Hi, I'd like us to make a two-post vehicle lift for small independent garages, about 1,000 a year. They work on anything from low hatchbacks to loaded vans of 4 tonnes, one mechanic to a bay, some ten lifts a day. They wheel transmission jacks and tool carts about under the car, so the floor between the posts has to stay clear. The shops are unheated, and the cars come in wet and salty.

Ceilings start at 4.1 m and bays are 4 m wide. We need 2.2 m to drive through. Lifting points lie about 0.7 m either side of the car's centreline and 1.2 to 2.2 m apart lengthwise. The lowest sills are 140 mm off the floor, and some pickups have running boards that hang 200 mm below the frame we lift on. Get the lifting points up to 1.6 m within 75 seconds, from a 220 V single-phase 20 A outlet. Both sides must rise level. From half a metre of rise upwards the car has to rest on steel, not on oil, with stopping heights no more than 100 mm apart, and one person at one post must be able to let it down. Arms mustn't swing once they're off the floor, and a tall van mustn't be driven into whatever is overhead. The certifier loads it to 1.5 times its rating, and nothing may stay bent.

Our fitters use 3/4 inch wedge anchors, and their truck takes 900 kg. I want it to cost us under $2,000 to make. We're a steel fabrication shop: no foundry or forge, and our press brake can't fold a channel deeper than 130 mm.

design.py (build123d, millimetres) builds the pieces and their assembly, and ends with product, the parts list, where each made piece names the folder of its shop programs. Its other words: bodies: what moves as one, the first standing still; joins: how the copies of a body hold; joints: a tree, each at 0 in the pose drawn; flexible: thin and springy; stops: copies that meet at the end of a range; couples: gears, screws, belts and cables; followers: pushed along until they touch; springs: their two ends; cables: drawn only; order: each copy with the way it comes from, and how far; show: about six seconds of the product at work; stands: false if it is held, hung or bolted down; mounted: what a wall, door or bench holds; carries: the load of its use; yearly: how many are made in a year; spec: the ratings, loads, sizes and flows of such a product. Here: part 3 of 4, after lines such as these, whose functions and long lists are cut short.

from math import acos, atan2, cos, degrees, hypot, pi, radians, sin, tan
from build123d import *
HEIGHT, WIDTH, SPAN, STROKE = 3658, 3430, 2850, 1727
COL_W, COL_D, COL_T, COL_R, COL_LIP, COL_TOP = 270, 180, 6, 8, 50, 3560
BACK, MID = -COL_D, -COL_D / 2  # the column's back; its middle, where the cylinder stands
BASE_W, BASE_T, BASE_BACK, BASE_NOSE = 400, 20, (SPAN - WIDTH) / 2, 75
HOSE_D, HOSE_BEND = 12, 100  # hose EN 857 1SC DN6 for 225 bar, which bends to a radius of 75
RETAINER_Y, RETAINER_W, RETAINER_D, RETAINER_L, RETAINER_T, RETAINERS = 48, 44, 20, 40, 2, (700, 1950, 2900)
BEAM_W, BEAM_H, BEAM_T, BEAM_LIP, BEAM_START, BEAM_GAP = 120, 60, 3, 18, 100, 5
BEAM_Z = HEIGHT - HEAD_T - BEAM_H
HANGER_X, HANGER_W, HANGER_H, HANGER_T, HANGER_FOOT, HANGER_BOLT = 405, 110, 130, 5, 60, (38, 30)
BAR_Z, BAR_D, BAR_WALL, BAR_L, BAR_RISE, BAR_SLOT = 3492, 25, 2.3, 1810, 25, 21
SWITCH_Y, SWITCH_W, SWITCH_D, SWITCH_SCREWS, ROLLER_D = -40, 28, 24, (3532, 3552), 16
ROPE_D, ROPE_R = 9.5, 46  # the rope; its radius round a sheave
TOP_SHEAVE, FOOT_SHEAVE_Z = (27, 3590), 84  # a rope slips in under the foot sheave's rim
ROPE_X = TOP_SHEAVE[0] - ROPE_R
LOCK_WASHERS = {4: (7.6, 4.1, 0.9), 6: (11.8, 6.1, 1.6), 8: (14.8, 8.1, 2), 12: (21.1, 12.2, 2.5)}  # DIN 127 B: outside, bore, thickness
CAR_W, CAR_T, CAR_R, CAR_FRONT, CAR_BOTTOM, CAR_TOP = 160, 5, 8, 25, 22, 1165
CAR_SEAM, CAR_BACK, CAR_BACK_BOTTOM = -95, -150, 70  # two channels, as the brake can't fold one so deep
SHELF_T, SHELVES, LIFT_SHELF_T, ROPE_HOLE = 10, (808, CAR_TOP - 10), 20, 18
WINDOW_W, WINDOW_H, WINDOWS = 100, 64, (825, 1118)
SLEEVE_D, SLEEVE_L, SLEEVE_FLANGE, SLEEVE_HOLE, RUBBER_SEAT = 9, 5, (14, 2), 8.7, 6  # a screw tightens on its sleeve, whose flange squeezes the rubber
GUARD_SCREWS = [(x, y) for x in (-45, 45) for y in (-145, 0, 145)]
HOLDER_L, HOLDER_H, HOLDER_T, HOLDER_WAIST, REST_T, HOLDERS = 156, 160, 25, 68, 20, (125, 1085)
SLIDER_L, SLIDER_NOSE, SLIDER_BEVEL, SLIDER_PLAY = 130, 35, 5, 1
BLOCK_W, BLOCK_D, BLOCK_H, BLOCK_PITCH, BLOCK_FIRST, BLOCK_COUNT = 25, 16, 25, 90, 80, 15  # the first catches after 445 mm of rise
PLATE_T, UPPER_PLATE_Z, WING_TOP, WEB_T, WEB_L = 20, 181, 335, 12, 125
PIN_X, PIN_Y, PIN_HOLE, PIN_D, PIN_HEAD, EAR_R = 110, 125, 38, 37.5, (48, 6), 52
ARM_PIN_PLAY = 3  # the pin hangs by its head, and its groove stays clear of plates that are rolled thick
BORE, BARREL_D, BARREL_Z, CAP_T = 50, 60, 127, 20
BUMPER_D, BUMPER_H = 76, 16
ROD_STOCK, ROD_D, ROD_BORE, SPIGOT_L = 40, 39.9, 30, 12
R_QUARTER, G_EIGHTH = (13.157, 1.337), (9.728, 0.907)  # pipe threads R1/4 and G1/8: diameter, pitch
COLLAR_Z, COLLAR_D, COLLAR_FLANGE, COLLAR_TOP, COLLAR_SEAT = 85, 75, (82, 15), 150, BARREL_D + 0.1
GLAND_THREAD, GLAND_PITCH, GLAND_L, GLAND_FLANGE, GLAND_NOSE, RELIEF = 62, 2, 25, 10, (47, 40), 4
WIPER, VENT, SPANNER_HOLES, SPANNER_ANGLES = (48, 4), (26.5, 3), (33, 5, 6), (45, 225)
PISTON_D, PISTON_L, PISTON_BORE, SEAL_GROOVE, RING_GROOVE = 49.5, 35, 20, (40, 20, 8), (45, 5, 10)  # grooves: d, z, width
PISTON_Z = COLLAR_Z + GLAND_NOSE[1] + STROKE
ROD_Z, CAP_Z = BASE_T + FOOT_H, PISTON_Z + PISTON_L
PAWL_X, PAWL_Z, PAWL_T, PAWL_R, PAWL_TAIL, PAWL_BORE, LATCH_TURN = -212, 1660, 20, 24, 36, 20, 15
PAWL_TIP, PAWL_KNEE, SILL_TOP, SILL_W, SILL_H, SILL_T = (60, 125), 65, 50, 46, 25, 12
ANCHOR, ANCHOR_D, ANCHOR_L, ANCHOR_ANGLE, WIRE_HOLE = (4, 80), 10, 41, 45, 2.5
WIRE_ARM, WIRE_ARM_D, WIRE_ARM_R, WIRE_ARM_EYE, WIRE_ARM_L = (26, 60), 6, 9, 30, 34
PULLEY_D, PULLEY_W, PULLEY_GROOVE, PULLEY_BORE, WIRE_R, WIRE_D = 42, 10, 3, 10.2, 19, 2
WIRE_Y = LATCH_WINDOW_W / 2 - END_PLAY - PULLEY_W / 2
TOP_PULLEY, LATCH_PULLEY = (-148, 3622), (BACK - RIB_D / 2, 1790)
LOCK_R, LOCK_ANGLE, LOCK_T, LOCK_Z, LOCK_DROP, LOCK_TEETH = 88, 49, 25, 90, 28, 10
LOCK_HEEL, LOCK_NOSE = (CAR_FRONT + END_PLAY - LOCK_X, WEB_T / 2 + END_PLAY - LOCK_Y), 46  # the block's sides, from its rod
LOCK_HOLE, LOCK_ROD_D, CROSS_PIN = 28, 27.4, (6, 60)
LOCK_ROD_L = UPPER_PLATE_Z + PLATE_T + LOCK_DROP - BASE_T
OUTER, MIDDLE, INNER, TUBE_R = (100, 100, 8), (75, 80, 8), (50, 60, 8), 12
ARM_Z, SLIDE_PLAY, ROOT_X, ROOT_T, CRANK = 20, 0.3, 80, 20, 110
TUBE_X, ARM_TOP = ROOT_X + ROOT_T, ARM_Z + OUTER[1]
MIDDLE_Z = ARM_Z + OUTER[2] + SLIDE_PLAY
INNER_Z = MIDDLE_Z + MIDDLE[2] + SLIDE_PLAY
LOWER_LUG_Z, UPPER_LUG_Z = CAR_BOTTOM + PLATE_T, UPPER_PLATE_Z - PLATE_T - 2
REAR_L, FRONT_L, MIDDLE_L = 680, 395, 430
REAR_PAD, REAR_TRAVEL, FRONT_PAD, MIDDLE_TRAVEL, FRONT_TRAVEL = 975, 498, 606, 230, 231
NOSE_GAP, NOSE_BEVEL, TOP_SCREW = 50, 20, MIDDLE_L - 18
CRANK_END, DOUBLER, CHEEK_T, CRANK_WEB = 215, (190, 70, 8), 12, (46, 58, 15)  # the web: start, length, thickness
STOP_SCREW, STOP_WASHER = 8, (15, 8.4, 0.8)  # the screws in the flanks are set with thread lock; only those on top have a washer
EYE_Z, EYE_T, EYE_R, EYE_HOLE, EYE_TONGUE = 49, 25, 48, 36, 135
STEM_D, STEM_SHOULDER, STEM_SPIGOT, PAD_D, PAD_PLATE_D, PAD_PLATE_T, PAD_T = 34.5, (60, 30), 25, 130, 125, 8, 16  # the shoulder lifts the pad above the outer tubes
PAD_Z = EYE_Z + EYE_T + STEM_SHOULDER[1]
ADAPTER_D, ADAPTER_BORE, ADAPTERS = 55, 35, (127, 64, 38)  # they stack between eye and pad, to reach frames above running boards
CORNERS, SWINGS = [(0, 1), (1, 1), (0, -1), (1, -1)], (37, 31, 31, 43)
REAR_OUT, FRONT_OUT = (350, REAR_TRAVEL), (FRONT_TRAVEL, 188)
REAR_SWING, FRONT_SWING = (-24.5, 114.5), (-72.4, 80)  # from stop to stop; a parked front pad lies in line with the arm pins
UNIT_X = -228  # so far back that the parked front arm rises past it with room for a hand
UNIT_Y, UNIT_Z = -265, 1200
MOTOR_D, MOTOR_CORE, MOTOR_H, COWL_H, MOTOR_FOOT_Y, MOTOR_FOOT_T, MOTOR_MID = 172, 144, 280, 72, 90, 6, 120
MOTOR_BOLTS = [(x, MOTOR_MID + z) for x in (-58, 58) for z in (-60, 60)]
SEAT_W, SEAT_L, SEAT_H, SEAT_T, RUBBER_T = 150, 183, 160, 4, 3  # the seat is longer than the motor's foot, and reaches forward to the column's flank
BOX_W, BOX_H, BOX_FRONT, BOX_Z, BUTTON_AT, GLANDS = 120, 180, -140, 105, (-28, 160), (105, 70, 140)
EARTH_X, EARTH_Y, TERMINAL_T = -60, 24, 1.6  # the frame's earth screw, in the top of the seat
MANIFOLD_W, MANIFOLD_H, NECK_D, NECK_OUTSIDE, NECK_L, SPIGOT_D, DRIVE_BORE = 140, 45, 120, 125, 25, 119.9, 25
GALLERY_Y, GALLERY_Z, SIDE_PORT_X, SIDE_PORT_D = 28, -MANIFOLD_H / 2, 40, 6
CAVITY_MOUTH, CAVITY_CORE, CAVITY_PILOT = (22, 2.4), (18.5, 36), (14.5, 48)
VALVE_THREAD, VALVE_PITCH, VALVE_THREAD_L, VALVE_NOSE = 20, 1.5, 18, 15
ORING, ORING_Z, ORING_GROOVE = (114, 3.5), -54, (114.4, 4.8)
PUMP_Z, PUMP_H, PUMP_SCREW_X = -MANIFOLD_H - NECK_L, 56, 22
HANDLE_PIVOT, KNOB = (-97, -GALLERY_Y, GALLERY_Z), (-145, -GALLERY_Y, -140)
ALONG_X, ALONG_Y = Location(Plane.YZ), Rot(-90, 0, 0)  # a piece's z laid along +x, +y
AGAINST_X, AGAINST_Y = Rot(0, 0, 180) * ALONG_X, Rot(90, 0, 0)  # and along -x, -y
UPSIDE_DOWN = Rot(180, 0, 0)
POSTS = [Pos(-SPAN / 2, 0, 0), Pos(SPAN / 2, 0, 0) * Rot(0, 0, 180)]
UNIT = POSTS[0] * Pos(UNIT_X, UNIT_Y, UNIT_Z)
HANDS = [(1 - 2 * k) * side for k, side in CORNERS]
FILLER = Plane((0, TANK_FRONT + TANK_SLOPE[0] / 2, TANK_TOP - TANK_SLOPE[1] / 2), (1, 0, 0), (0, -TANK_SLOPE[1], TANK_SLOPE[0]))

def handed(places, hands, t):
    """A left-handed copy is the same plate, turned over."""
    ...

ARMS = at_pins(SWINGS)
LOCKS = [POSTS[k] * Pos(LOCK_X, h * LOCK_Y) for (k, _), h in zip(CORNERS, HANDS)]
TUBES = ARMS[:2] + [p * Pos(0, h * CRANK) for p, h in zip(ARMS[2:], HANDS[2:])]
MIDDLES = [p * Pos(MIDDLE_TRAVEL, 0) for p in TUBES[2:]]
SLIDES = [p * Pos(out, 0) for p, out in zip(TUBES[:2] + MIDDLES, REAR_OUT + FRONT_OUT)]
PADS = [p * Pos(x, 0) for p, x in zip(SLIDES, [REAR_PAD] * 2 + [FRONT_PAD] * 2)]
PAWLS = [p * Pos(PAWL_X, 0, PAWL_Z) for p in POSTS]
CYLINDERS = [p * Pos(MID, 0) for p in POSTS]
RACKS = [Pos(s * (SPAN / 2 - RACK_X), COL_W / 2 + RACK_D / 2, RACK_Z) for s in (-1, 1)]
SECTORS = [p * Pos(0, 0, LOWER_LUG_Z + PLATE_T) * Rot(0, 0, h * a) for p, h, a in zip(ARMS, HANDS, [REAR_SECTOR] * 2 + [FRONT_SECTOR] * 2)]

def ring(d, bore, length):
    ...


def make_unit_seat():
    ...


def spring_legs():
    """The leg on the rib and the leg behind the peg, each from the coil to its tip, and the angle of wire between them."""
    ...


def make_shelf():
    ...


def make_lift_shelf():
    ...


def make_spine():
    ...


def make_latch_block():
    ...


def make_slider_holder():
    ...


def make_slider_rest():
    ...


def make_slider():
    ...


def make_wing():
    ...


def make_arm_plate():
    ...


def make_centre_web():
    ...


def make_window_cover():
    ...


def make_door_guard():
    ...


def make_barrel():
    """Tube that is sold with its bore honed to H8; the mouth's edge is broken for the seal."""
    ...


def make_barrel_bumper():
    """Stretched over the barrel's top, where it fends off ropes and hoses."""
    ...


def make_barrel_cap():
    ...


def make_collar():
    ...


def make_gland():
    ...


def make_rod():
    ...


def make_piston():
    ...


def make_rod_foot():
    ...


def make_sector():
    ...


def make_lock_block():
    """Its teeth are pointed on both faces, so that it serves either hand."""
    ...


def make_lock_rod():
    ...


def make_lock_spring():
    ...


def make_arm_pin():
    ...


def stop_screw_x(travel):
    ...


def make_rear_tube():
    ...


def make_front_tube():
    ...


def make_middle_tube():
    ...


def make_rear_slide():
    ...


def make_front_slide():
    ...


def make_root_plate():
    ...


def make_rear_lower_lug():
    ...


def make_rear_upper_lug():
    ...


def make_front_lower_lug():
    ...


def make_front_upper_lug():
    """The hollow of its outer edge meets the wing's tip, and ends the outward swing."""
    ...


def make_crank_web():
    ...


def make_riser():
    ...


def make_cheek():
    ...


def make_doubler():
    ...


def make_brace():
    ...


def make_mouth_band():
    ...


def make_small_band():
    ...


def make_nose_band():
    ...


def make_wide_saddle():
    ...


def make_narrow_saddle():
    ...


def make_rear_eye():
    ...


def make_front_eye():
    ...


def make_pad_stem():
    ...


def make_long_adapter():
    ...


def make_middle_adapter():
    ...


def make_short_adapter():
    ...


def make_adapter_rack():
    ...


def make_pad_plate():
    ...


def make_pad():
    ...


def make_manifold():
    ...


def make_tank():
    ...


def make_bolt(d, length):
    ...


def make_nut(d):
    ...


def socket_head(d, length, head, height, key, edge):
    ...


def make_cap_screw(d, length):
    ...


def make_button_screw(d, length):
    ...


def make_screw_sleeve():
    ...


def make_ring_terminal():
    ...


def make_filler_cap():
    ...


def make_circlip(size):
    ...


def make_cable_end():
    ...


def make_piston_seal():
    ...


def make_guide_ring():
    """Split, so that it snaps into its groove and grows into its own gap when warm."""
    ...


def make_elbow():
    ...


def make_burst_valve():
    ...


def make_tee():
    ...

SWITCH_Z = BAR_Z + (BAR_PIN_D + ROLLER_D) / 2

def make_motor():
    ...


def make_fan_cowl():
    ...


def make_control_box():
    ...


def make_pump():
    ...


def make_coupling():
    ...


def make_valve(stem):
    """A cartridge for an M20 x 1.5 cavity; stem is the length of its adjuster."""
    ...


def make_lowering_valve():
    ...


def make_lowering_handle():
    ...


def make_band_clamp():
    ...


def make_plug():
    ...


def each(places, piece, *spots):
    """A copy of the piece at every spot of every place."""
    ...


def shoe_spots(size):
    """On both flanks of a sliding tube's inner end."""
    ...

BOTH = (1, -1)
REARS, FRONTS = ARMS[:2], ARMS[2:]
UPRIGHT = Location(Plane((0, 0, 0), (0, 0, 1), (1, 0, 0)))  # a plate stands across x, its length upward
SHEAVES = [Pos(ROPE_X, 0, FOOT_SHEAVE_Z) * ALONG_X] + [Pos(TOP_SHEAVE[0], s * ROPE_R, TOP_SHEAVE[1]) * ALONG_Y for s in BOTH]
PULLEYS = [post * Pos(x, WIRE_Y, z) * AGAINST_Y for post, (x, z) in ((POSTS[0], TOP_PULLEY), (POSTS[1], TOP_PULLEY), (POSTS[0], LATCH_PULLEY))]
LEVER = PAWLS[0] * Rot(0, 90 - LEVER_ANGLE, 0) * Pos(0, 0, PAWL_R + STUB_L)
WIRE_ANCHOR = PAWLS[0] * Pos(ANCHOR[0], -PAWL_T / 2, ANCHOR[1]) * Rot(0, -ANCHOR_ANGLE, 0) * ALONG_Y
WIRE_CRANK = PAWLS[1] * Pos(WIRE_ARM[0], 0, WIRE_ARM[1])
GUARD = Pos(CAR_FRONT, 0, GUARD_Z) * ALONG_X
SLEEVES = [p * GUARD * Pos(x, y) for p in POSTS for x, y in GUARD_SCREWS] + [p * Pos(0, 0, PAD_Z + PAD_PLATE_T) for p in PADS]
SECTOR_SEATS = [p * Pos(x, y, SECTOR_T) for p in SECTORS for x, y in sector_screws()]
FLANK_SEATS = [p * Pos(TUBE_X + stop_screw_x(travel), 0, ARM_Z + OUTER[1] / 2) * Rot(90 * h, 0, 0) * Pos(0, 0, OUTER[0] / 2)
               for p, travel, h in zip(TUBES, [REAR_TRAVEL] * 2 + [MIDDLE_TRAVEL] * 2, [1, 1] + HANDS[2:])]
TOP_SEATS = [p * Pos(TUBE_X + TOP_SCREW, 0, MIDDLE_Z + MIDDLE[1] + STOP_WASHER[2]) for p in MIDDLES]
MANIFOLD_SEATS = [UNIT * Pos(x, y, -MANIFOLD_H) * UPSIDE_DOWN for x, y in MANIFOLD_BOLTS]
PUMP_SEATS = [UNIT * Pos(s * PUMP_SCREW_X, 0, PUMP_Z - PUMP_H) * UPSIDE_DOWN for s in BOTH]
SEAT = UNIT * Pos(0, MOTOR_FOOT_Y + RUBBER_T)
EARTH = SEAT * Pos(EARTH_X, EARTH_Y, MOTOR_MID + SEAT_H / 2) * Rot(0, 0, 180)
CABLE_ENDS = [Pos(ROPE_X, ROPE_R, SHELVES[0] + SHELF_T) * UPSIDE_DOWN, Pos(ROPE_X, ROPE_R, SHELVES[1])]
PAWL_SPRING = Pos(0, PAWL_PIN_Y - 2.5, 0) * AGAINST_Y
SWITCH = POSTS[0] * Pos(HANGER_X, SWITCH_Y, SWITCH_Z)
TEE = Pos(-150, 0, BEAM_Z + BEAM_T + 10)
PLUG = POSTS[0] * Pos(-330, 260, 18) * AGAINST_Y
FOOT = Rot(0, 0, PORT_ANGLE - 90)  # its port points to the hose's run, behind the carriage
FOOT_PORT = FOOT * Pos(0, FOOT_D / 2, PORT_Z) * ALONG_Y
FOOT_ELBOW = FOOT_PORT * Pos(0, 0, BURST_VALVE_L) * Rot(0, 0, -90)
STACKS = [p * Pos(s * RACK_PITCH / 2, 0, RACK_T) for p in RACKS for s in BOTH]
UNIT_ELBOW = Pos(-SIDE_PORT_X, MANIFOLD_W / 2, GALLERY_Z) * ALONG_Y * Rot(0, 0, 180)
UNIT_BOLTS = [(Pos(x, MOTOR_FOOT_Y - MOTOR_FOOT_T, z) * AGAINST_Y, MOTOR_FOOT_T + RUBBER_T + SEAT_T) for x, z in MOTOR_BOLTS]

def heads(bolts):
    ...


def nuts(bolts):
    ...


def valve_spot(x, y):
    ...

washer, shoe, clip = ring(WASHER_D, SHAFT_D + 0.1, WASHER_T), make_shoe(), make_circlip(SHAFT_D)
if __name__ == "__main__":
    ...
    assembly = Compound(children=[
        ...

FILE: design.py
        *each(POSTS, make_spine(), Pos(CAR_BACK + CAR_T, 0, CAR_BACK_BOTTOM)),  # Spine
        *each(POSTS, make_lift_shelf(), Pos(0, 0, COLLAR_TOP)),  # Lift shelf

        *each(POSTS, make_shelf(), *[Pos(0, 0, z) for z in SHELVES]),  # Shelf
        *each(POSTS, make_latch_block(), *[Pos(CAR_BACK - BLOCK_D, 0, BLOCK_FIRST + i * BLOCK_PITCH) for i in range(BLOCK_COUNT)]),  # Latch block
        *each(POSTS, make_slider_holder(), *[Pos(MID, y, z) * AGAINST_Y for y in (CAR_W / 2 + HOLDER_T, -CAR_W / 2) for z in HOLDERS]),  # Slider holder
        *each(POSTS, make_slider_rest(), *[Pos(MID, y, z) * AGAINST_Y for y in (CAR_W / 2 + HOLDER_T + REST_T, -CAR_W / 2 - HOLDER_T) for z in HOLDERS]),  # Slider rest
        *each(POSTS, make_slider(), *[Pos(MID, 0, z) * side * end * Pos(HOLDER_WAIST / 2, CAR_W / 2, -SLIDER_L / 2)
                                      for side in (Rot(), UPSIDE_DOWN) for z in HOLDERS for end in (Rot(), Rot(0, 180, 0))]),  # Slider
        *each(POSTS, make_wing(), Pos(CAR_FRONT - PLATE_T, 0) * ALONG_X, Pos(CAR_FRONT, 0) * AGAINST_X),  # Wing
        *each(POSTS, make_arm_plate(), Pos(0, 0, CAR_BOTTOM), Pos(0, 0, UPPER_PLATE_Z)),  # Arm plate
        *each(POSTS, make_centre_web(), Pos(CAR_FRONT + WEB_L / 2, -WEB_T / 2, LOWER_LUG_Z) * Rot(0, 0, 90) * UPRIGHT),  # Centre web
        *each(POSTS, make_window_cover(), *[Pos(CAR_FRONT, 0, z) * ALONG_X for z in WINDOWS]),  # Window cover
        *each(POSTS, make_door_guard(), GUARD),  # Door guard
        *each(SLEEVES, make_screw_sleeve()),  # Screw sleeve
        *each(SLEEVES[:-4], make_button_screw(5, 12), Pos(0, 0, SLEEVE_L + SLEEVE_FLANGE[1])),  # Guard screw
        *each(POSTS, make_cable_end(), *CABLE_ENDS),  # Cable end
        *each(POSTS, make_nut(16), *[p * face for p in CABLE_ENDS for face in (Pos(0, 0, SHELF_T), UPSIDE_DOWN)]),  # Cable nut
        *each(CYLINDERS, make_rod_foot(), Pos(0, 0, BASE_T) * FOOT),  # Rod foot

        *each(CYLINDERS, make_rod(), Pos(0, 0, ROD_Z)),  # Rod
        *each(CYLINDERS, make_piston(), Pos(0, 0, PISTON_Z)),  # Piston

        *each(CYLINDERS, make_piston_seal(), Pos(0, 0, PISTON_Z + SEAL_GROOVE[1])),  # Piston seal
        *each(CYLINDERS, make_guide_ring(), Pos(0, 0, PISTON_Z + RING_GROOVE[1])),  # Guide ring
        *each(CYLINDERS, make_barrel(), Pos(0, 0, BARREL_Z)),  # Barrel
        *each(CYLINDERS, make_barrel_cap(), Pos(0, 0, CAP_Z)),  # Barrel cap
        *each(CYLINDERS, make_barrel_bumper(), Pos(0, 0, CAP_Z - BUMPER_H)),  # Barrel bumper
        *each(CYLINDERS, ring(15.88, 10.37, 2), Pos(0, 0, CAP_Z + CAP_T)),  # Bleed seal
        *each(CYLINDERS, socket_head(G_EIGHTH[0], 8, 14, 3, 5, 0.5), Pos(0, 0, CAP_Z + CAP_T + 2)),  # Bleed plug
        *each(CYLINDERS, make_collar(), Pos(0, 0, COLLAR_Z)),  # Collar
        *each(CYLINDERS, make_gland(), Pos(0, 0, COLLAR_Z)),  # Gland
        *each(CYLINDERS, ring(WIPER[0], ROD_D - 1, WIPER[1]), Pos(0, 0, COLLAR_Z - GLAND_FLANGE + 3)),  # Wiper
        *each(CYLINDERS, make_burst_valve(), FOOT_PORT),  # Burst valve
        *each([p * FOOT_ELBOW for p in CYLINDERS] + [UNIT * UNIT_ELBOW], make_elbow()),  # Elbow
        TEE * make_tee(),  # Tee-1
        *each(handed([p * Pos(0, 0, LOCK_Z) for p in LOCKS], HANDS, LOCK_T), make_lock_block()),  # Lock block
        *each(LOCKS, make_lock_rod(), Pos(0, 0, BASE_T + LOCK_ROD_L) * UPSIDE_DOWN),  # Lock rod
        *each(LOCKS, make_lock_spring(), Pos(0, 0, LOCK_Z + LOCK_T)),  # Lock spring
        *each(LOCKS, ring(CROSS_PIN[0], 3.6, CROSS_PIN[1]), Pos(LOCK_NOSE - CROSS_PIN[1] - 6, 0, LOCK_Z + LOCK_T / 2) * ALONG_X),  # Cross pin
        *each(ARMS, make_arm_pin(), Pos(0, 0, UPPER_PLATE_Z + PLATE_T) * UPSIDE_DOWN),  # Arm pin
        *each(ARMS, make_circlip(PIN_HOLE), Pos(0, 0, CAR_BOTTOM - ARM_PIN_PLAY) * UPSIDE_DOWN),  # Arm circlip
        *each(SECTORS, make_sector()),  # Sector
        *each(SECTOR_SEATS, ring(24, 13, 2.5)),  # Sector washer
        *each(SECTOR_SEATS, ring(*LOCK_WASHERS[12]), Pos(0, 0, 2.5)),  # Sector lock washer
        *each(SECTOR_SEATS, make_cap_screw(12, 45), Pos(0, 0, 2.5 + LOCK_WASHERS[12][2])),  # Sector screw
        *each(TUBES, make_root_plate(), Pos(ROOT_X, 0, ARM_Z) * UPRIGHT),  # Root plate
        *each(REARS, make_rear_tube(), Pos(TUBE_X, 0, ARM_Z + OUTER[1] / 2)),  # Rear tube
        *each(REARS, make_rear_lower_lug(), Pos(0, 0, LOWER_LUG_Z)),  # Rear lower lug
        *each(REARS, make_rear_upper_lug(), Pos(0, 0, UPPER_LUG_Z)),  # Rear upper lug
        *each(REARS, make_brace(), Pos(0, 0, ARM_TOP)),  # Brace
        *each(handed([p * Pos(TUBE_X, 0, ARM_Z + OUTER[1] / 2) for p in TUBES[2:]], HANDS[2:], 0), make_front_tube()),  # Front tube
        *each(handed([p * Pos(0, 0, LOWER_LUG_Z) for p in FRONTS], HANDS[2:], PLATE_T), make_front_lower_lug()),  # Front lower lug
        *each(handed([p * Pos(0, 0, UPPER_LUG_Z) for p in FRONTS], HANDS[2:], PLATE_T), make_front_upper_lug()),  # Front upper lug
        *each([p * Rot(0, 0, 45 * h) for p, h in zip(FRONTS, HANDS[2:])], make_crank_web(),
              Pos(CRANK_WEB[0] + CRANK_WEB[1] / 2, -CRANK_WEB[2] / 2, LOWER_LUG_Z + PLATE_T) * Rot(0, 0, 90) * UPRIGHT),  # Crank web
        *each(TUBES[2:], make_riser(), Pos(CRANK_END - ROOT_T, 0, ARM_TOP) * UPRIGHT),  # Riser
        *each(TUBES[2:], make_cheek(), *[Pos(TUBE_X, s * (OUTER[0] / 2 - TUBE_R - CHEEK_T), (ARM_TOP + UPPER_LUG_Z) / 2) * Rot(-90 * s, 0, 0) for s in BOTH]),  # Cheek
        *each(TUBES[2:], make_doubler(), Pos(CRANK_END, 0, ARM_TOP)),  # Doubler
        *each([p * Pos(TUBE_X + end, 0, ARM_Z) for p, end in zip(TUBES, [REAR_L] * 2 + [FRONT_L] * 2)], make_mouth_band()),  # Mouth band
        *each(MIDDLES, make_middle_tube(), Pos(TUBE_X, 0, MIDDLE_Z + MIDDLE[1] / 2)),  # Middle tube
        *each(SLIDES[:2], make_rear_slide(), Pos(TUBE_X, 0, MIDDLE_Z + MIDDLE[1] / 2)),  # Rear slide
        *each(SLIDES[2:], make_front_slide(), Pos(TUBE_X, 0, INNER_Z + INNER[1] / 2)),  # Front slide
        *each(PADS[:2], make_nose_band(), Pos(-NOSE_GAP - 18, 0, MIDDLE_Z)),  # Nose band
        *each(MIDDLES, make_small_band(), Pos(TUBE_X + MIDDLE_L, 0, MIDDLE_Z)),  # Small band
        *each(SLIDES[:2] + MIDDLES, shoe, *shoe_spots(MIDDLE)),  # Shoe
        *each(SLIDES[2:], shoe, *shoe_spots(INNER)),  # Shoe
        *each(SLIDES[:2] + MIDDLES, make_wide_saddle(), Pos(TUBE_X, 0, MIDDLE_Z + MIDDLE[1])),  # Wide saddle
        *each(SLIDES[2:], make_narrow_saddle(), *[Pos(TUBE_X + x, 0, INNER_Z + INNER[1]) for x in (0, TOP_SCREW - stop_screw_x(FRONT_TRAVEL))]),  # Narrow saddle
        *each(TOP_SEATS, ring(*STOP_WASHER), Pos(0, 0, -STOP_WASHER[2])),  # Stop washer
        *each(FLANK_SEATS + TOP_SEATS, make_button_screw(STOP_SCREW, 12)),  # Stop screw
        *each(PADS[:2], make_rear_eye(), Pos(0, 0, EYE_Z)),  # Rear eye
        *each(PADS[2:], make_front_eye(), Pos(0, 0, EYE_Z)),  # Front eye
        *each(PADS, make_pad_stem(), Pos(0, 0, PAD_Z)),  # Pad stem
        *each(PADS, make_pad_plate(), Pos(0, 0, PAD_Z)),  # Pad plate
        *each(PADS, make_pad(), Pos(0, 0, PAD_Z + PAD_PLATE_T)),  # Pad
        *each(SLEEVES[-4:], make_cap_screw(6, 16), Pos(0, 0, SLEEVE_L + SLEEVE_FLANGE[1])),  # Pad screw
        *each(RACKS, make_adapter_rack()),  # Adapter rack
        *each(STACKS, make_long_adapter()),  # Long adapter
        *each(STACKS, make_middle_adapter(), Pos(0, 0, ADAPTERS[0])),  # Middle adapter
        *each(STACKS, make_short_adapter(), Pos(0, 0, sum(ADAPTERS[:2]))),  # Short adapter
        SEAT * make_unit_seat(),  # Unit seat-1
        EARTH * make_ring_terminal(),  # Earth terminal-1
        EARTH * Pos(0, 0, TERMINAL_T) * ring(*LOCK_WASHERS[4]),  # Earth washer-1
        EARTH * Pos(0, 0, TERMINAL_T + LOCK_WASHERS[4][2]) * make_cap_screw(4, 8),  # Earth screw-1
        *each([UNIT], ring(20, 8, RUBBER_T), *[Pos(x, MOTOR_FOOT_Y, z) * ALONG_Y for x, z in MOTOR_BOLTS]),  # Rubber ring
        *each([UNIT], make_bolt(8, 25), *heads(UNIT_BOLTS)),  # Unit bolt
        *each([UNIT], make_nut(8), *nuts(UNIT_BOLTS)),  # Unit nut
        UNIT * make_motor(),  # Motor-1
        UNIT * Pos(0, 0, MOTOR_H - COWL_H) * make_fan_cowl(),  # Fan cowl-1
        UNIT * make_control_box(),  # Control box-1
        UNIT * Pos(BUTTON_AT[0], BOX_FRONT + 2, BUTTON_AT[1]) * AGAINST_Y * ring(22, 0, 22),  # Up button-1
        UNIT * make_manifold(),  # Manifold-1
        *each(MANIFOLD_SEATS, ring(*LOCK_WASHERS[6])),  # Manifold washer
        *each(MANIFOLD_SEATS, make_cap_screw(6, 55), Pos(0, 0, LOCK_WASHERS[6][2])),  # Manifold screw
        UNIT * Pos(0, 0, PUMP_Z / 2) * make_coupling(),  # Coupling-1
        UNIT * Pos(0, 0, PUMP_Z) * make_pump(),  # Pump-1
        *each(PUMP_SEATS, ring(*LOCK_WASHERS[8])),  # Pump washer
        *each(PUMP_SEATS, make_cap_screw(8, 70), Pos(0, 0, LOCK_WASHERS[8][2])),  # Pump screw
        UNIT * Pos(SIDE_PORT_X, -GALLERY_Y, PUMP_Z + 9) * UPSIDE_DOWN * ring(G_EIGHTH[0], 7, 400),  # Return pipe-1
        UNIT * valve_spot(1, 1) * make_valve(8),  # Relief valve-1
        UNIT * valve_spot(1, -1) * make_valve(8),  # Throttle valve-1
        UNIT * valve_spot(-1, 1) * make_valve(0),  # Check valve-1
        UNIT * valve_spot(-1, -1) * make_lowering_valve(),  # Lowering valve-1
        UNIT * Pos(*HANDLE_PIVOT) * make_lowering_handle(),  # Lowering handle-1
        UNIT * Pos(0, 0, ORING_Z) * Torus(sum(ORING) / 2, ORING[1] / 2),  # Tank seal-1
        UNIT * make_tank(),  # Tank-1
        UNIT * Pos(0, 0, PUMP_Z + 1) * make_band_clamp(),  # Tank clamp-1
        UNIT * Location(FILLER) * make_filler_cap(),  # Filler cap-1
        PLUG * make_plug(),  # Plug-1
    ])


def made(material, finish, *names, **more):
    return {name: {"folder": name.lower().replace(" ", "_"), "material": material, "finish": finish, **more} for name in names}


def bought(what, material, finish, *names, **more):
    return {name: {"bought": what, "material": material, "finish": finish, **more} for name in names}


def thread(male, size, start, end, at=(0, 0)):
    return {"male": male, "d": size[0], "pitch": size[1], "from": [*at, start], "to": [*at, end]}


def of(k, *names):
    """The copies that belong to post or arm k; a name may come with its count on each."""
    kinds = [name if isinstance(name, tuple) else (name, 1) for name in names]
    return [f"{name}-{k * count + i + 1}" for name, count in kinds for i in range(count)]


def spot(place, *point):
    return [round(v, 3) for v in (place * Pos(*point)).position]


def way(place, *direction):
    return [round(v, 5) for v in (place * Pos(*direction)).position - place.position]


def put(copies, direction=(0, 0, 1), travel=60, place=Location()):
    return {"put": copies, "from": way(place, *direction), "travel": travel}


def steer(copies, place, *moves):
    return {"put": copies, "path": [way(place, *move) for move in moves]}


def join(how, first, others):
    joins.extend([first, other, how] for other in others)


def joint(name, kind, on, copies, place, axis, limits=None, **more):
    """A joint at the origin of a place; the body that it moves has its name."""
    bodies[name] = copies
    joints.append({"name": name, "type": kind, "on": on, "moves": name, "at": spot(place, 0, 0, 0), "axis": way(place, *axis), **({"range": limits} if limits else {}), **more})


def stop(name, at, *between):
    stops.append({"joint": name, "at": at, "between": list(between)})


def route(place, *points, body="frame", backward=False):
    """Points of a cable, each with its direction."""
    sense = -1 if backward else 1
    return [[body, spot(place, *p), way(place, *(sense * v for v in d))] for p, d in points[::sense]]


X, Y, UP, NEG_X, NEG_Y, DOWN = (1, 0, 0), (0, 1, 0), (0, 0, 1), (-1, 0, 0), (0, -1, 0), (0, 0, -1)
SIDES = ("left", "right")
bodies, joins, joints, stops, followers, springs, order = {"frame": []}, [], [], [], [], [], []

for k, post in enumerate(POSTS):
    side, lift, latch = SIDES[k], f"{SIDES[k]} lift", f"{SIDES[k]} latch"
    base, column, stand, sill, front, back, spine, web, pawl = of(k, "Base", "Column", "Sheave stand", "Latch sill", "Carriage front", "Carriage back", "Spine", "Centre web", "Pawl")
    foot, rod, piston, barrel, cap, collar, gland = of(k, "Rod foot", "Rod", "Piston", "Barrel", "Barrel cap", "Collar", "Gland")
    gussets, lugs, ribs, plates, wings, flanks = [of(k, (name, 2)) for name in ("Gusset", "Latch lug", "Latch rib", "Arm plate", "Wing", "Flank plate")]
    retainers, rests = of(k, ("Hose retainer", len(RETAINERS))), of(k, ("Slider rest", 4))
    shelves, blocks, holders, sliders = of(k, "Lift shelf", ("Shelf", 2)), of(k, ("Latch block", BLOCK_COUNT)), of(k, ("Slider holder", 4)), of(k, ("Slider", 8))
    sheaves, bushes, washers, clips = of(k, ("Sheave", 3)), of(k, ("Bush", 3)), of(k, ("Sheave washer", 3)), of(k, ("Shaft circlip", 3), "Pawl circlip")
    ends, cable_nuts, lids = of(k, ("Cable end", 2)), of(k, ("Cable nut", 4)), of(k, ("Window cover", 2))
    stub, lever, tip, pinch, seat, stud = [[f"{name}-{n}"] * (k == 0) for name, n in (("Lever stub", 1), ("Latch lever", 1), ("Lever cap", 1), ("Wire screw", 1), ("Unit seat", 1), ("Pulley stud", 3))]
    wire_end = ("Wire anchor-1", "Wire arm-1")[k]

    # All welds are MIG welds
    join("weld", base, [column, stand, *gussets])
    join("weld", column, [*gussets, *lugs, *ribs, sill, *retainers, *seat, *of(k, "Adapter rack")])
    join("weld", ribs[0], stud)
    join("weld", stand, of(k, "Sheave stud"))
    join("weld", front, [back, web, *flanks, *shelves, *holders, *wings, *plates])
    join("weld", back, [spine, *blocks, *holders])
    for holder, rest in zip(holders, rests):
        join("weld", holder, [rest])
    for arm_plate in plates:
        join("weld", arm_plate, [web, *wings])
    join("weld", rod, [foot, piston])
    join("weld", barrel, [cap, collar])
    join("weld", pawl, [*of(k, "Pawl peg"), wire_end, *stub])
    join("rests", foot, [base])
    join("rests", shelves[0], [collar])
    join("press", barrel, of(k, "Barrel bumper"))
    join("snap", front, lids)
    join("snap", piston, of(k, "Guide ring"))
    for ring_copy, shaft in zip(clips + of(k, "Pulley circlip", "Arm circlip") + of(k + 2, "Arm circlip"),
                                of(k, "Sheave stud", "Sheave shaft", "Sheave shaft", "Pawl pin", "Pulley stud", "Arm pin") + of(k + 2, "Arm pin")):
        join("snap", ring_copy, [shaft])

    joint(lift, "slide", "frame", [front, back, spine, web, barrel, cap, collar, gland, *flanks, *shelves, *blocks, *holders, *rests, *sliders, *wings, *plates, *ends, *cable_nuts, *lids,
                                   *of(k, "Door guard", ("Screw sleeve", 6), ("Guard screw", 6), "Bleed seal", "Bleed plug", "Wiper", "Barrel bumper"), *of(k, "Arm pin", "Arm circlip"), *of(k + 2, "Arm pin", "Arm circlip")],
          CYLINDERS[k], UP, [0, STROKE], holds_by="load", **({"after": {"left latch": LATCH_TURN}} if k == 0 else {}))
    stop(lift, 0, cap, piston)
    stop(lift, STROKE, gland, piston)
    joint(latch, "hinge", "frame", [pawl, *of(k, "Pawl peg"), wire_end, *stub, *lever, *tip, *pinch], PAWLS[k], NEG_Y, [0, LATCH_TURN])
    stop(latch, 0, pawl, sill)
    stop(latch, LATCH_TURN, pawl, column)
    first, last, _ = spring_legs()
    springs.append({"copy": f"Pawl spring-{k + 1}", "from": ["frame", spot(PAWLS[k] * PAWL_SPRING, *(first @ 1))], "to": [latch, spot(PAWLS[k] * PAWL_SPRING, *(last @ 1))]})
    for i, name in enumerate(("foot", "beam rear", "beam front")):
        join("press", sheaves[i], [bushes[i]])
        joint(f"{side} {name} sheave", "hinge", "frame", [sheaves[i], bushes[i]], post * SHEAVES[i], UP)
    joint(f"{side} top pulley", "hinge", "frame", of(k, "Wire pulley"), PULLEYS[k], UP)

    order += [
        put([base]), put([stand]), put(of(k, "Sheave stud"), X, place=post), put([column], travel=150), put(gussets[:1], Y, place=post), put(gussets[1:], NEG_Y, place=post),
        put(retainers, X, place=post), put([sill], NEG_X, place=post), put(lugs, NEG_X, place=post), put(ribs, NEG_X, place=post), *[put([s], NEG_Y) for s in seat],
        put(of(k, "Adapter rack"), Y),
        *[steer([s], post, (0, -20, 0), (-60, 0, 0)) for s in stud],
        *[{"group": sheave, "steps": [put([sheave]), put([bush], UP, 30, post * at)]} for sheave, bush, at in zip(sheaves, bushes, SHEAVES)],
        *[put([copy], X, place=post) for copy in (f"@{sheaves[0]}", washers[0], clips[0])],
        {"group": f"{side} rod", "steps": [
            put([rod]), put([foot], DOWN), put([piston]), put(of(k, "Guide ring")), put(of(k, "Piston seal")),
            {"group": f"{side} gland", "steps": [put([gland]), put(of(k, "Wiper"), DOWN)]}, put([f"@{side} gland"], DOWN, 150)]},
        {"group": f"{side} cylinder", "steps": [
            put([barrel]), put([collar], DOWN), put([cap]), put([f"@{side} rod"], DOWN, CAP_Z), put(of(k, "Bleed seal")), put(of(k, "Bleed plug")),
            *[put(of(k, name), UP, place=post * FOOT_PORT) for name in ("Burst valve", "Elbow")]]},
        steer([f"@{side} cylinder"], post, (0, 0, 150), (300, 0, 0)),
        {"group": f"{side} carriage", "steps": [
            put([front]), put(flanks, NEG_X, 120, post), put(shelves, NEG_X, 200, post), {"group": f"{side} back", "steps": [put([back]), put([spine], X, place=post), put(blocks, NEG_X, place=post)]},
            put([f"@{side} back"], NEG_X, 100, post), *[put(copies, to, place=post) for four in (holders, rests) for copies, to in ((four[:2], Y), (four[2:], NEG_Y))],
            put(wings[:1], Y, place=post), put(wings[1:], NEG_Y, place=post),
            put(plates[:1], X, place=post), put([web], X, 150, post), put(plates[1:], X, 150, post),
            put(sliders[:4], Y, place=post), put(sliders[4:], NEG_Y, place=post)]},
        put([f"@{side} carriage"], UP, COL_TOP), put(of(k, "Barrel bumper")),
        *[step for i in (k, k + 2) for step in (put(of(i, "Lock block"), X, 200, post), put(of(i, "Lock spring"), X, 200, post), put(of(i, "Lock rod"), UP, 220),
                                                put(of(i, "Cross pin"), X, 70, post))],
        steer(cable_nuts[:1], post, (0, -20, 0), (100, 0, 0)), put(ends[:1], DOWN, 70), steer(cable_nuts[1:2], post, (0, 0, 40), (0, -20, 0), (0, 0, -25), (100, 0, 0)),
        put(cable_nuts[2:3]), put(ends[1:], UP, 70), steer(cable_nuts[3:], post, (0, 0, -40), (0, -20, 0), (100, 0, 0)),
        put(lids, X, place=post), put(of(k, "Door guard"), X, place=post), *[put(of(k, (name, 6)), X, place=post) for name in ("Screw sleeve", "Guard screw")],
        *([steer(["Wire pulley-3"], post, (0, -20, 0), (-60, 0, 0)), steer(["Pulley circlip-3"], post, (0, -10, 0), (-60, 0, 0))] if k == 0 else []),
        {"group": latch, "steps": [put([pawl]), put([*of(k, "Pawl peg"), wire_end], Y, place=post), *[put([copy], place=LEVER) for copy in stub + lever + tip], *[put([copy], Y) for copy in pinch]]},
        put([f"@{latch}"], NEG_X, 100, post), put(of(k, "Pawl spring"), Y, place=post), put(of(k, "Pawl pin"), Y, 80, post), put(clips[3:], NEG_Y, 20, post),
        *([put(["Slot grommet-1"], NEG_X, 30)] if k == 0 else []),
        put([("Lever cover-1", "Latch cover-1")[k]], NEG_X, 250, post), *[put(of(k, (name, 2)), NEG_X, place=post) for name in ("Cover washer", "Cover screw")]]

    # The beam half of this post, with its sheaves and hanger
    beam, head, head_plate, splice, shaft, bracket, guide = of(k, "Beam", "Beam head", "Head plate", "Splice", "Sheave shaft", "Pulley bracket", "Hose guide")
    join("weld", head, [beam, head_plate])
    join("weld", beam, [splice, *of(k, "Beam retainer")])
    join("weld", bracket, of(k, "Pulley stud"))
    join("weld", "Shutoff bar-1", of(k, "Bar pin"))
    join("snap", guide, of(k, "Hose grommet"))
    order += [
        {"group": f"{side} beam", "steps": [
            put([beam]), put(of(k, "Beam retainer")), put([head]), put([head_plate], NEG_X, place=post), put([splice], NEG_Y, place=post),
            *[put([copy], NEG_X, 120, post) for copy in (washers[1], f"@{sheaves[1]}", *of(k, "Sheave spacer"), f"@{sheaves[2]}", washers[2])],
            put([shaft], Y, 150, post), put(clips[1:2], Y, place=post), put(clips[2:3], NEG_Y, place=post)]},
        put([f"@{side} beam"], UP, 200),
        put(of(k, ("Head bolt", 4)), X, place=post), put(of(k, ("Beam nut", 8))[:4], NEG_X, 30, post),
        {"group": f"{side} wire guide", "steps": [put([bracket]), put(of(k, "Pulley stud"), Y, place=post), put(of(k, "Wire pulley"), NEG_Y, place=post), put(of(k, "Pulley circlip"), NEG_Y, place=post)]},
        put([f"@{side} wire guide", guide]), put(of(k, "Hose grommet"), X, 20, post), put(of(k, ("Bracket bolt", 2)), NEG_X, place=post), steer(of(k, ("Bracket nut", 2)), post, (90, 0, 0), (0, 0, 200))]

joint("latch pulley", "hinge", "frame", ["Wire pulley-3"], PULLEYS[2], UP)
join("snap", "Pulley circlip-3", ["Pulley stud-3"])
join("weld", "Lever stub-1", ["Latch lever-1"])
join("press", "Lever cap-1", ["Latch lever-1"])
couples = [{"follows": f"right {name}", "drive": f"left {name}", "ratio": 1, "cable": True} for name in ("lift", "latch")]

# Shut-off bar and limit switch
BAR_TILT = degrees(BAR_RISE / (SPAN - 2 * HANGER_X))
joint("shut-off bar", "hinge", "frame", ["Shutoff bar-1", *of(0, ("Bar pin", 2), ("Split pin", 2))], Pos(SPAN / 2 - HANGER_X, 0, BAR_Z), Y, [0, BAR_TILT], slack=True, holds_by="load")
joint("limit switch", "hinge", "frame", ["Switch lever-1"], SWITCH, X, [0, 40])
followers.append({"joint": "limit switch", "between": ["Switch lever-1", "Bar pin-1"], "toward": -1})
join("snap", "Beam-1", ["Lead grommet-1"])
join("snap", "Column-1", ["Slot grommet-1"])
join("rests", "Tee-1", ["Beam-1"])
order += [{"group": "bar", "steps": [put(["Shutoff bar-1"]), *[put(of(k, name), to, 100, post) for name, to in (("Bar pin", NEG_X), ("Hanger", NEG_X), ("Split pin", Y))
                                                              for k, post in enumerate(POSTS)]]}, put(["@bar"], DOWN)]
for k, post in enumerate(POSTS):
    bolts, bolt_nuts = of(k, ("Beam bolt", 4)), of(k, ("Beam nut", 8))
    order += [steer(bolts[:2], post, (0, 45, 0), (0, 0, 60)), put(bolt_nuts[4:6], NEG_Y, place=post), put(bolts[2:], DOWN, 35), put(bolt_nuts[6:])]
order += [put(["Limit switch-1", "Switch lever-1"], NEG_X), put(of(0, ("Switch screw", 2)), NEG_X), put(["Lead grommet-1"], UP, 20), put(["Tee-1"])]

# Power unit
MOTOR_SET = ["Motor-1", "Fan cowl-1", "Control box-1", "Up button-1"]
joint("up button", "slide", "frame", ["Up button-1"], UNIT * Pos(BUTTON_AT[0], BOX_FRONT, BUTTON_AT[1]), Y, [0, 4], holds_by="hand")
joint("lowering handle", "hinge", "frame", ["Lowering handle-1"], UNIT * Pos(*HANDLE_PIVOT), NEG_Y, [0, 15], holds_by="hand")
join("clamp", "Tank clamp-1", ["Tank-1"])
join("clamp", "Tank-1", ["Manifold-1"])
join("snap", "Filler cap-1", ["Tank-1"])
order += [
    {"group": "power unit", "steps": [
        put(["Manifold-1"]), put(["Relief valve-1", "Throttle valve-1"], X), put(["Check valve-1"], NEG_X), put(["Lowering valve-1", "Lowering handle-1"], NEG_X), put(["Elbow-3"], Y),
        put(["Pump-1"], DOWN), put(of(0, ("Pump washer", 2)), DOWN), put(of(0, ("Pump screw", 2)), DOWN, 80), put(["Return pipe-1"], DOWN), put(["Coupling-1"]),
        put(MOTOR_SET), put(of(0, ("Manifold washer", 4)), DOWN), put(of(0, ("Manifold screw", 4)), DOWN),
        put(["Tank seal-1"], DOWN, 500), {"group": "tank", "steps": [put(["Tank-1"]), put(["Tank clamp-1"]), put(["Filler cap-1"], UP, 30, Location(FILLER))]}, put(["@tank"], DOWN, 500)]},
    put(of(0, ("Rubber ring", 4)), NEG_Y), put(["@power unit"], NEG_Y),
    *[steer([bolt], UNIT, (0, -26, 0), (x, 0, 0)) for bolt, (x, z) in zip(of(0, ("Unit bolt", 4)), MOTOR_BOLTS)],
    *[steer([nut], UNIT, (0, 14, 0), (x, 0, 0)) for nut, (x, z) in zip(of(0, ("Unit nut", 4)), MOTOR_BOLTS)],
    *[put([f"Earth {name}-1"]) for name in ("terminal", "washer", "screw")], put(["Plug-1"])]

# Arms, their locks and pads
SHOES = [of(i, ("Shoe", 2), "Wide saddle") for i in range(4)] + [of(i + 4, ("Shoe", 2)) + of(i, ("Narrow saddle", 2)) for i in (0, 1)]
for i, (k, behind) in enumerate(CORNERS):
    kind, place, hand, lift = ("Rear" if behind > 0 else "Front"), ARMS[i], HANDS[i], f"{SIDES[k]} lift"
    name = f"{SIDES[k]} {kind.lower()}"
    arm, slide, middle, lock = f"{name} arm", f"{name} slide", f"{name} middle", f"{name} lock"
    outer, lower, upper, inner, pad_eye = of(k, *[f"{kind} {piece}" for piece in ("tube", "lower lug", "upper lug", "slide", "eye")])
    root, mouth, stem, pad_plate, small = of(i, "Root plate", "Mouth band", "Pad stem", "Pad plate") + of(k, "Nose band" if behind > 0 else "Small band")
    pad, screw = [stem, pad_plate, *of(i, "Pad"), f"Screw sleeve-{2 * len(GUARD_SCREWS) + i + 1}", *of(i, "Pad screw")], of(i, "Stop screw")
    sector = of(i, "Sector", ("Sector washer", 3), ("Sector lock washer", 3), ("Sector screw", 3))
    stiffeners = of(k, "Brace") if behind > 0 else of(k, "Crank web", "Doubler", "Riser", ("Cheek", 2))
    shoes = SHOES[i if behind > 0 else i + 2]
    join("weld", root, [outer, lower, upper])
    join("weld", outer, [mouth, *(stiffeners[1:] or stiffeners)])
    join("weld", upper, stiffeners[:1] + stiffeners[2:])
    join("weld", inner, [pad_eye, *shoes])
    join("weld", stem, [pad_plate])
    join("rests", stem, [pad_eye])
    stack = [f"Adapter rack-{i // 2 + 1}", *of(i, "Long adapter", "Middle adapter", "Short adapter")]
    for under, over in zip(stack, stack[1:]):
        join("rests", over, [under])
    swing = [end - SWINGS[i] for end in (REAR_SWING if behind > 0 else FRONT_SWING)]
    nose = [put([inner]), put([pad_eye], X, 150, place), put(shoes[:1], Y, place=place), put(shoes[1:2], NEG_Y, place=place), put(shoes[2:])]
    if behind > 0:
        out = REAR_OUT[k]
        join("weld", inner, [small])
        joint(arm, "hinge", lift, [outer, lower, upper, root, mouth, *screw, *sector, *stiffeners], place, (0, 0, hand), swing, after={slide: -out})
        joint(slide, "slide", arm, [inner, pad_eye, small, *shoes, *pad], place, X, [-out, REAR_TRAVEL - out])
        for end in swing:
            stop(arm, end, root, of(k, ("Arm plate", 2))[0])
        stop(slide, -out, inner, root)
        stop(slide, REAR_TRAVEL - out, shoes[1], screw[0])
        nose += [put([small], DOWN)]
        welding = [put([lower], NEG_X, place=place), put([upper]), put(stiffeners)]
    else:
        out, mid_tube, top_screw, mid_shoes = FRONT_OUT[k], f"Middle tube-{k + 1}", of(k, "Stop washer") + of(k + 4, "Stop screw"), SHOES[i]
        join("weld", mid_tube, [small, *mid_shoes])
        join("weld", lower, [outer, stiffeners[0]])
        joint(arm, "hinge", lift, [outer, lower, upper, root, mouth, *screw, *sector, *stiffeners], place, (0, 0, hand), swing,
              after={middle: -MIDDLE_TRAVEL, slide: -out, f"{SIDES[k]} rear slide": -REAR_OUT[k], f"{SIDES[k]} rear arm": 90 - SWINGS[k]})
        stop(arm, swing[0], upper, f"Centre web-{k + 1}")
        stop(arm, swing[1], upper, of(k, ("Wing", 2))[hand < 0])
        joint(middle, "slide", arm, [mid_tube, small, *top_screw, *mid_shoes], place, X, [-MIDDLE_TRAVEL, 0])
        joint(slide, "slide", middle, [inner, pad_eye, *shoes, *pad], place, X, [-out, FRONT_TRAVEL - out], after={middle: -MIDDLE_TRAVEL})
        stop(middle, -MIDDLE_TRAVEL, mid_tube, root)
        stop(middle, 0, mid_shoes[hand > 0], screw[0])
        stop(slide, -out, inner, root)
        stop(slide, FRONT_TRAVEL - out, shoes[3], top_screw[1])
        order += [{"group": middle, "steps": [put([mid_tube]), put([small], DOWN), put(mid_shoes[:1], Y, place=place), put(mid_shoes[1:2], NEG_Y, place=place), put(mid_shoes[2:])]}]
        welding = [put([lower], (-1, -hand, 0), place=place), *[put([copy]) for copy in stiffeners], put([upper])]
    join("press", f"Cross pin-{i + 1}", of(i, "Lock block", "Lock rod"))
    joint(lock, "slide", lift, of(i, "Lock block", "Lock rod", "Cross pin"), LOCKS[i], UP, [-LOCK_DROP, 0])
    followers.append({"joint": lock, "between": [f"Lock rod-{i + 1}", f"Base-{k + 1}"], "toward": -1})
    springs.append({"copy": f"Lock spring-{i + 1}", "from": [lock, spot(LOCKS[i], 0, 0, LOCK_Z + LOCK_T)], "to": [lift, spot(LOCKS[i], 0, 0, UPPER_PLATE_Z)]})
    order += [
        {"group": slide, "steps": nose},
        {"group": arm, "steps": [
            put([outer]), put([root], NEG_X, place=place), put([mouth], DOWN), *welding, put(sector[:1], NEG_X, place=place),
            *[steer(sector[n:n + 3], place, (0, 0, 50), (-60, 0, 0)) for n in (1, 4, 7)],
            *([] if behind > 0 else [put([f"@{middle}"], X, 300, place)]), put([f"@{slide}"], X, 400, place),
            *[put([copy], NEG_Y if behind > 0 else (0, -hand, 0), place=place) for copy in screw], *([] if behind > 0 else [put([copy]) for copy in top_screw])]},
        put([f"@{arm}"], X, 130, place), put(of(i, "Arm pin"), UP, 200), steer(of(i, "Arm circlip"), place, (0, 0, -12), (0, -80 * hand, 0)),
        {"group": f"{name} pad", "steps": [put([copy]) for copy in pad]}, put([f"@{name} pad"]), *[put([copy]) for copy in stack[1:]]]

# Ropes, hoses and leads
OVER, HOSE_X, HOSE_Z = TOP_SHEAVE[1] + ROPE_R, BACK + 15, BEAM_Z + BEAM_T + 10
cables = []
for k, post in enumerate(POSTS):
    over = lambda y: [((ROPE_X, y, TOP_SHEAVE[1]), UP), ((TOP_SHEAVE[0], y, OVER), X)]
    cables.append({"d": ROPE_D, "finish": "steel", "through": route(post, ((ROPE_X, ROPE_R, SHELVES[0] + SHELF_T - 65), DOWN), body=f"{SIDES[k]} lift")
                   + route(post, ((ROPE_X, ROPE_R, FOOT_SHEAVE_Z), DOWN), ((ROPE_X, 0, FOOT_SHEAVE_Z - ROPE_R), NEG_Y), ((ROPE_X, -ROPE_R, FOOT_SHEAVE_Z), UP), *over(-ROPE_R))
                   + route(POSTS[1 - k], *over(ROPE_R), backward=True) + route(POSTS[1 - k], ((ROPE_X, ROPE_R, SHELVES[1] + 65), DOWN), body=f"{SIDES[1 - k]} lift")})


def bends(*corners):
    """Start, middle and end of the arc that a hose makes at each inner corner, with their directions."""
    points, corners = [], [Vector(c) for c in corners]
    for before, corner, after in zip(corners, corners[1:], corners[2:]):
        u, v = (corner - before).normalized(), (after - corner).normalized()
        leg = HOSE_BEND * tan(radians(u.get_angle(v) / 2))
        points += [(corner - u * leg, u), (corner + (v - u).normalized() * (hypot(HOSE_BEND, leg) - HOSE_BEND), (u + v).normalized()), (corner + v * leg, v)]
    return points


def aloft(beside, end):
    """A hose or lead from high in the column, aslant through its guide and into the tunnel between the sheaves, along the beam; beside is its place in the bundle."""
    corners = [(-159, 116, 3400), (-159, 116, 3596), (-78, 74, 3628), (3, -3, 3621), (120, -3, 3621)]
    return bends(*[Vector(c) + beside for c in corners]) + [(Vector(corners[-1]) + beside, X), (end, X)]


TEE_X = SPAN / 2 + TEE.position.X
for post, y, end in ((POSTS[0], -11, TEE_X - 40), (POSTS[1], 11, SPAN - TEE_X - 40)):
    cables.append({"d": HOSE_D, "finish": "dark grey rubber", "through": route(post * Pos(MID, 0) * FOOT_ELBOW, ((28, 0, 26), X)) + route(
        post, ((HOSE_X, 36, 400), UP), ((HOSE_X, 36, 3000), UP), *aloft((2, -6, -5), (end, y, HOSE_Z)))})
OUTLET = (UNIT_X - SIDE_PORT_X - 28, UNIT_Y + MANIFOLD_W / 2 + 26, UNIT_Z + GALLERY_Z)
GLAND_X, GLAND_Y = UNIT_X - BOX_W / 2 - 16, UNIT_Y + BOX_FRONT + 22
wire_top = [((TOP_PULLEY[0] - WIRE_R, WIRE_Y, TOP_PULLEY[1]), UP), *[((x, WIRE_Y, TOP_PULLEY[1] + WIRE_R), X) for x in (TOP_PULLEY[0], 0)]]

cables += [
    {"d": HOSE_D, "finish": "dark grey rubber", "through": route(
        POSTS[0], (OUTLET, NEG_X), *bends(OUTLET, (OUTLET[0] - 250, *OUTLET[1:]), (BACK - 10, 50, 1480), (BACK - 10, 50, 1595)),
        ((BACK - 10, 50, 1595), UP), ((HOSE_X, 50, 1690), UP), ((HOSE_X, 50, 3000), UP), *aloft((-2, 6, 5), (TEE_X - 40, 11, HOSE_Z)))},
    # The release wire is drawn without the nipple at its far end
    {"d": WIRE_D, "finish": "steel", "through": route(WIRE_ANCHOR, ((-ANCHOR_D / 2, 0, PAWL_T / 2 + WIRE_Y), X), body="left latch")
     + route(POSTS[0], ((LATCH_PULLEY[0] + WIRE_R, WIRE_Y, LATCH_PULLEY[1]), UP), *wire_top) + route(POSTS[1], *wire_top, backward=True)
     + route(WIRE_CRANK, ((WIRE_ARM_EYE, WIRE_Y, -WIRE_ARM_D / 2), DOWN), body="right latch")},
    {"d": 3.6, "finish": "#8fb030 plastic", "through": route(POSTS[0], ((GLAND_X, GLAND_Y, UNIT_Z + GLANDS[2]), NEG_X), ((GLAND_X - 28, -300, 1350), Y)) + route(EARTH, ((14, 0, 2.1), NEG_X))},
    {"d": 7, "finish": "black rubber", "through": route(
        POSTS[0], ((GLAND_X, GLAND_Y, UNIT_Z + GLANDS[0]), NEG_X), ((GLAND_X - 36, -300, 1305), Y), ((GLAND_X - 36, -130, 1310), Y), ((BACK - 10, 60, 1500), UP), ((BACK - 10, 60, 1595), UP),
        ((HOSE_X, 60, 1690), UP), ((HOSE_X, 60, 3000), UP), ((HOSE_X + 20, 100, 3250), UP), *aloft((6, 3, -4), (210, -6, HOSE_Z - 5)),
        ((300, -24, 3620), X), ((HANGER_X - SWITCH_D / 2, SWITCH_Y, BEAM_Z + 6), DOWN), ((HANGER_X - SWITCH_D / 2, SWITCH_Y, SWITCH_Z + 60), DOWN))},
    {"d": 10, "finish": "black rubber", "through": route(
        POSTS[0], ((GLAND_X, GLAND_Y, UNIT_Z + GLANDS[1]), NEG_X), ((GLAND_X - 44, -300, 1265), Y), ((GLAND_X - 44, -130, 1255), Y), ((BACK - 12, 20, 1050), DOWN),
        ((BACK - 12, 20, 150), DOWN)) + route(PLUG, ((0, 0, 55), DOWN))}]

S235, S355 = "mild steel S235", "structural steel S355"
GREY, DARK, WHITE, ZINC, FLAKE, BLACK = "#a4a4a4 paint", "#78787a paint", "#e6e6e6 paint", "zinc steel", "zinc flake steel", "black rubber"
MOTOR = "single-phase pump motor 220 V, 2.2 kW in short-time duty S2 (2 hp continuous), earthed, with capacitors, two-pole 16 A breaker, overload cut-out, contactor and push button"
SWITCH_NAME, VALVE_NAME = "roller lever limit switch, normally closed, 250 V 5 A", "cartridge lowering valve M20 x 1.5 with hand lever, spring return, 250 bar"
VALVE = {"threads": [thread(True, (VALVE_THREAD, VALVE_PITCH), -CAVITY_MOUTH[1], 3 - VALVE_THREAD_L)]}
RATED = 4536 * 9.81
TOP_LATCH = PAWL_Z + PAWL_TIP[1] - BLOCK_FIRST  # the rise at which the lowest block stands on the pawl

product = {
    "name": "Two-post vehicle lift",
    "yearly": 1000,
    "pieces": {
        **made(S355, GREY, "Base", "Column", "Gusset", "Sheave stand", "Sheave stud", "Latch lug", "Latch rib", "Latch sill", "Head plate"),
        **made(S235, GREY, "Beam", "Beam head", "Splice", "Hanger", "Pulley bracket", "Hose guide", "Hose retainer", "Beam retainer", "Pulley stud", "Unit seat", "Bar pin", "Adapter rack"),
        **made(S235, "#404040 paint", "Shutoff bar"),
        **made(S355, DARK, "Carriage front", "Carriage back", "Lift shelf", "Shelf", "Flank plate", "Spine", "Latch block", "Slider holder", "Slider rest", "Wing", "Arm plate", "Centre web", "Barrel", "Barrel cap"),
        **made(S355, DARK, "Collar", threads=[thread(False, (GLAND_THREAD, GLAND_PITCH), 0, GLAND_L)]),
        **made("cast iron", "blackened steel", "Gland", threads=[thread(True, (GLAND_THREAD, GLAND_PITCH), RELIEF, GLAND_L)]),
        **made(S355, "chrome", "Rod"),
        **made(S355, "steel", "Piston", "Rod foot"),
        **made(S355, WHITE, "Root plate", "Rear tube", "Rear lower lug", "Rear upper lug", "Brace", "Front tube", "Front lower lug", "Front upper lug", "Crank web", "Riser", "Cheek",
               "Doubler", "Mouth band", "Small band", "Nose band", "Middle tube", "Rear slide", "Front slide", "Shoe", "Wide saddle", "Narrow saddle", "Rear eye", "Front eye"),
        **made(S355, ZINC, "Pawl", "Lever stub", "Latch lever", "Wire arm", "Pad stem", "Pad plate"),
        **made(S235, ZINC, "Pawl peg", "Wire anchor", "Sheave spacer", "Long adapter", "Middle adapter", "Short adapter"),
        **made("steel C45", ZINC, "Sheave", "Sheave shaft"),
        **made("alloy steel 42CrMo4", ZINC, "Arm pin", "Pawl pin", "Lock rod", "Lock block", "Sector"),
        **made("spring steel", "steel", "Lock spring"),
        **made("spring steel", "steel", "Pawl spring", flexible=True),
        **made("HDPE", "white plastic", "Slider"),
        **made("HDPE", "#f0f0ee plastic", "Tank"),
        **made("acetal (POM)", "white plastic", "Wire pulley"),
        **made("ASA", "#555555 plastic", "Latch cover", "Lever cover"),
        **made("PP", "#5c5c78 plastic", "Window cover"),
        **made("rubber CR", "#54425a rubber", "Door guard"),
        **made("rubber NBR", BLACK, "Pad", "Barrel bumper"),
        **made("aluminium 6061-T6", "#303030 paint", "Manifold"),
        **{name: {"bought": size, "finish": FLAKE} for name, size in {
            "Head bolt": "ISO4017 M12x35", "Beam bolt": "ISO4017 M12x25", "Beam nut": "ISO7040 M12", "Bracket bolt": "ISO4017 M8x20", "Bracket nut": "ISO7040 M8", "Unit bolt": "ISO4017 M8x25",
            "Unit nut": "ISO7040 M8", "Cable nut": "ISO4032 M16", "Switch screw": "ISO4762 M5x30", "Cover screw": "ISO4762 M6x10", "Cover washer": "ISO7089 M6",
            "Guard screw": "ISO7380 M5x12", "Sector washer": "ISO7089 M12", "Sector screw": "ISO4762 M12x45", "Stop screw": "ISO7380 M8x12", "Pad screw": "ISO4762 M6x16",
            "Manifold screw": "ISO4762 M6x55", "Pump screw": "ISO4762 M8x70", "Wire screw": "ISO4026 M5x8"}.items()},  # socket screws are class 12.9
        "Tank seal": {"bought": "ORING 114x3.5"},
        **bought("ISO4762 M4x8", "stainless steel 304", "stainless steel", "Earth screw"),
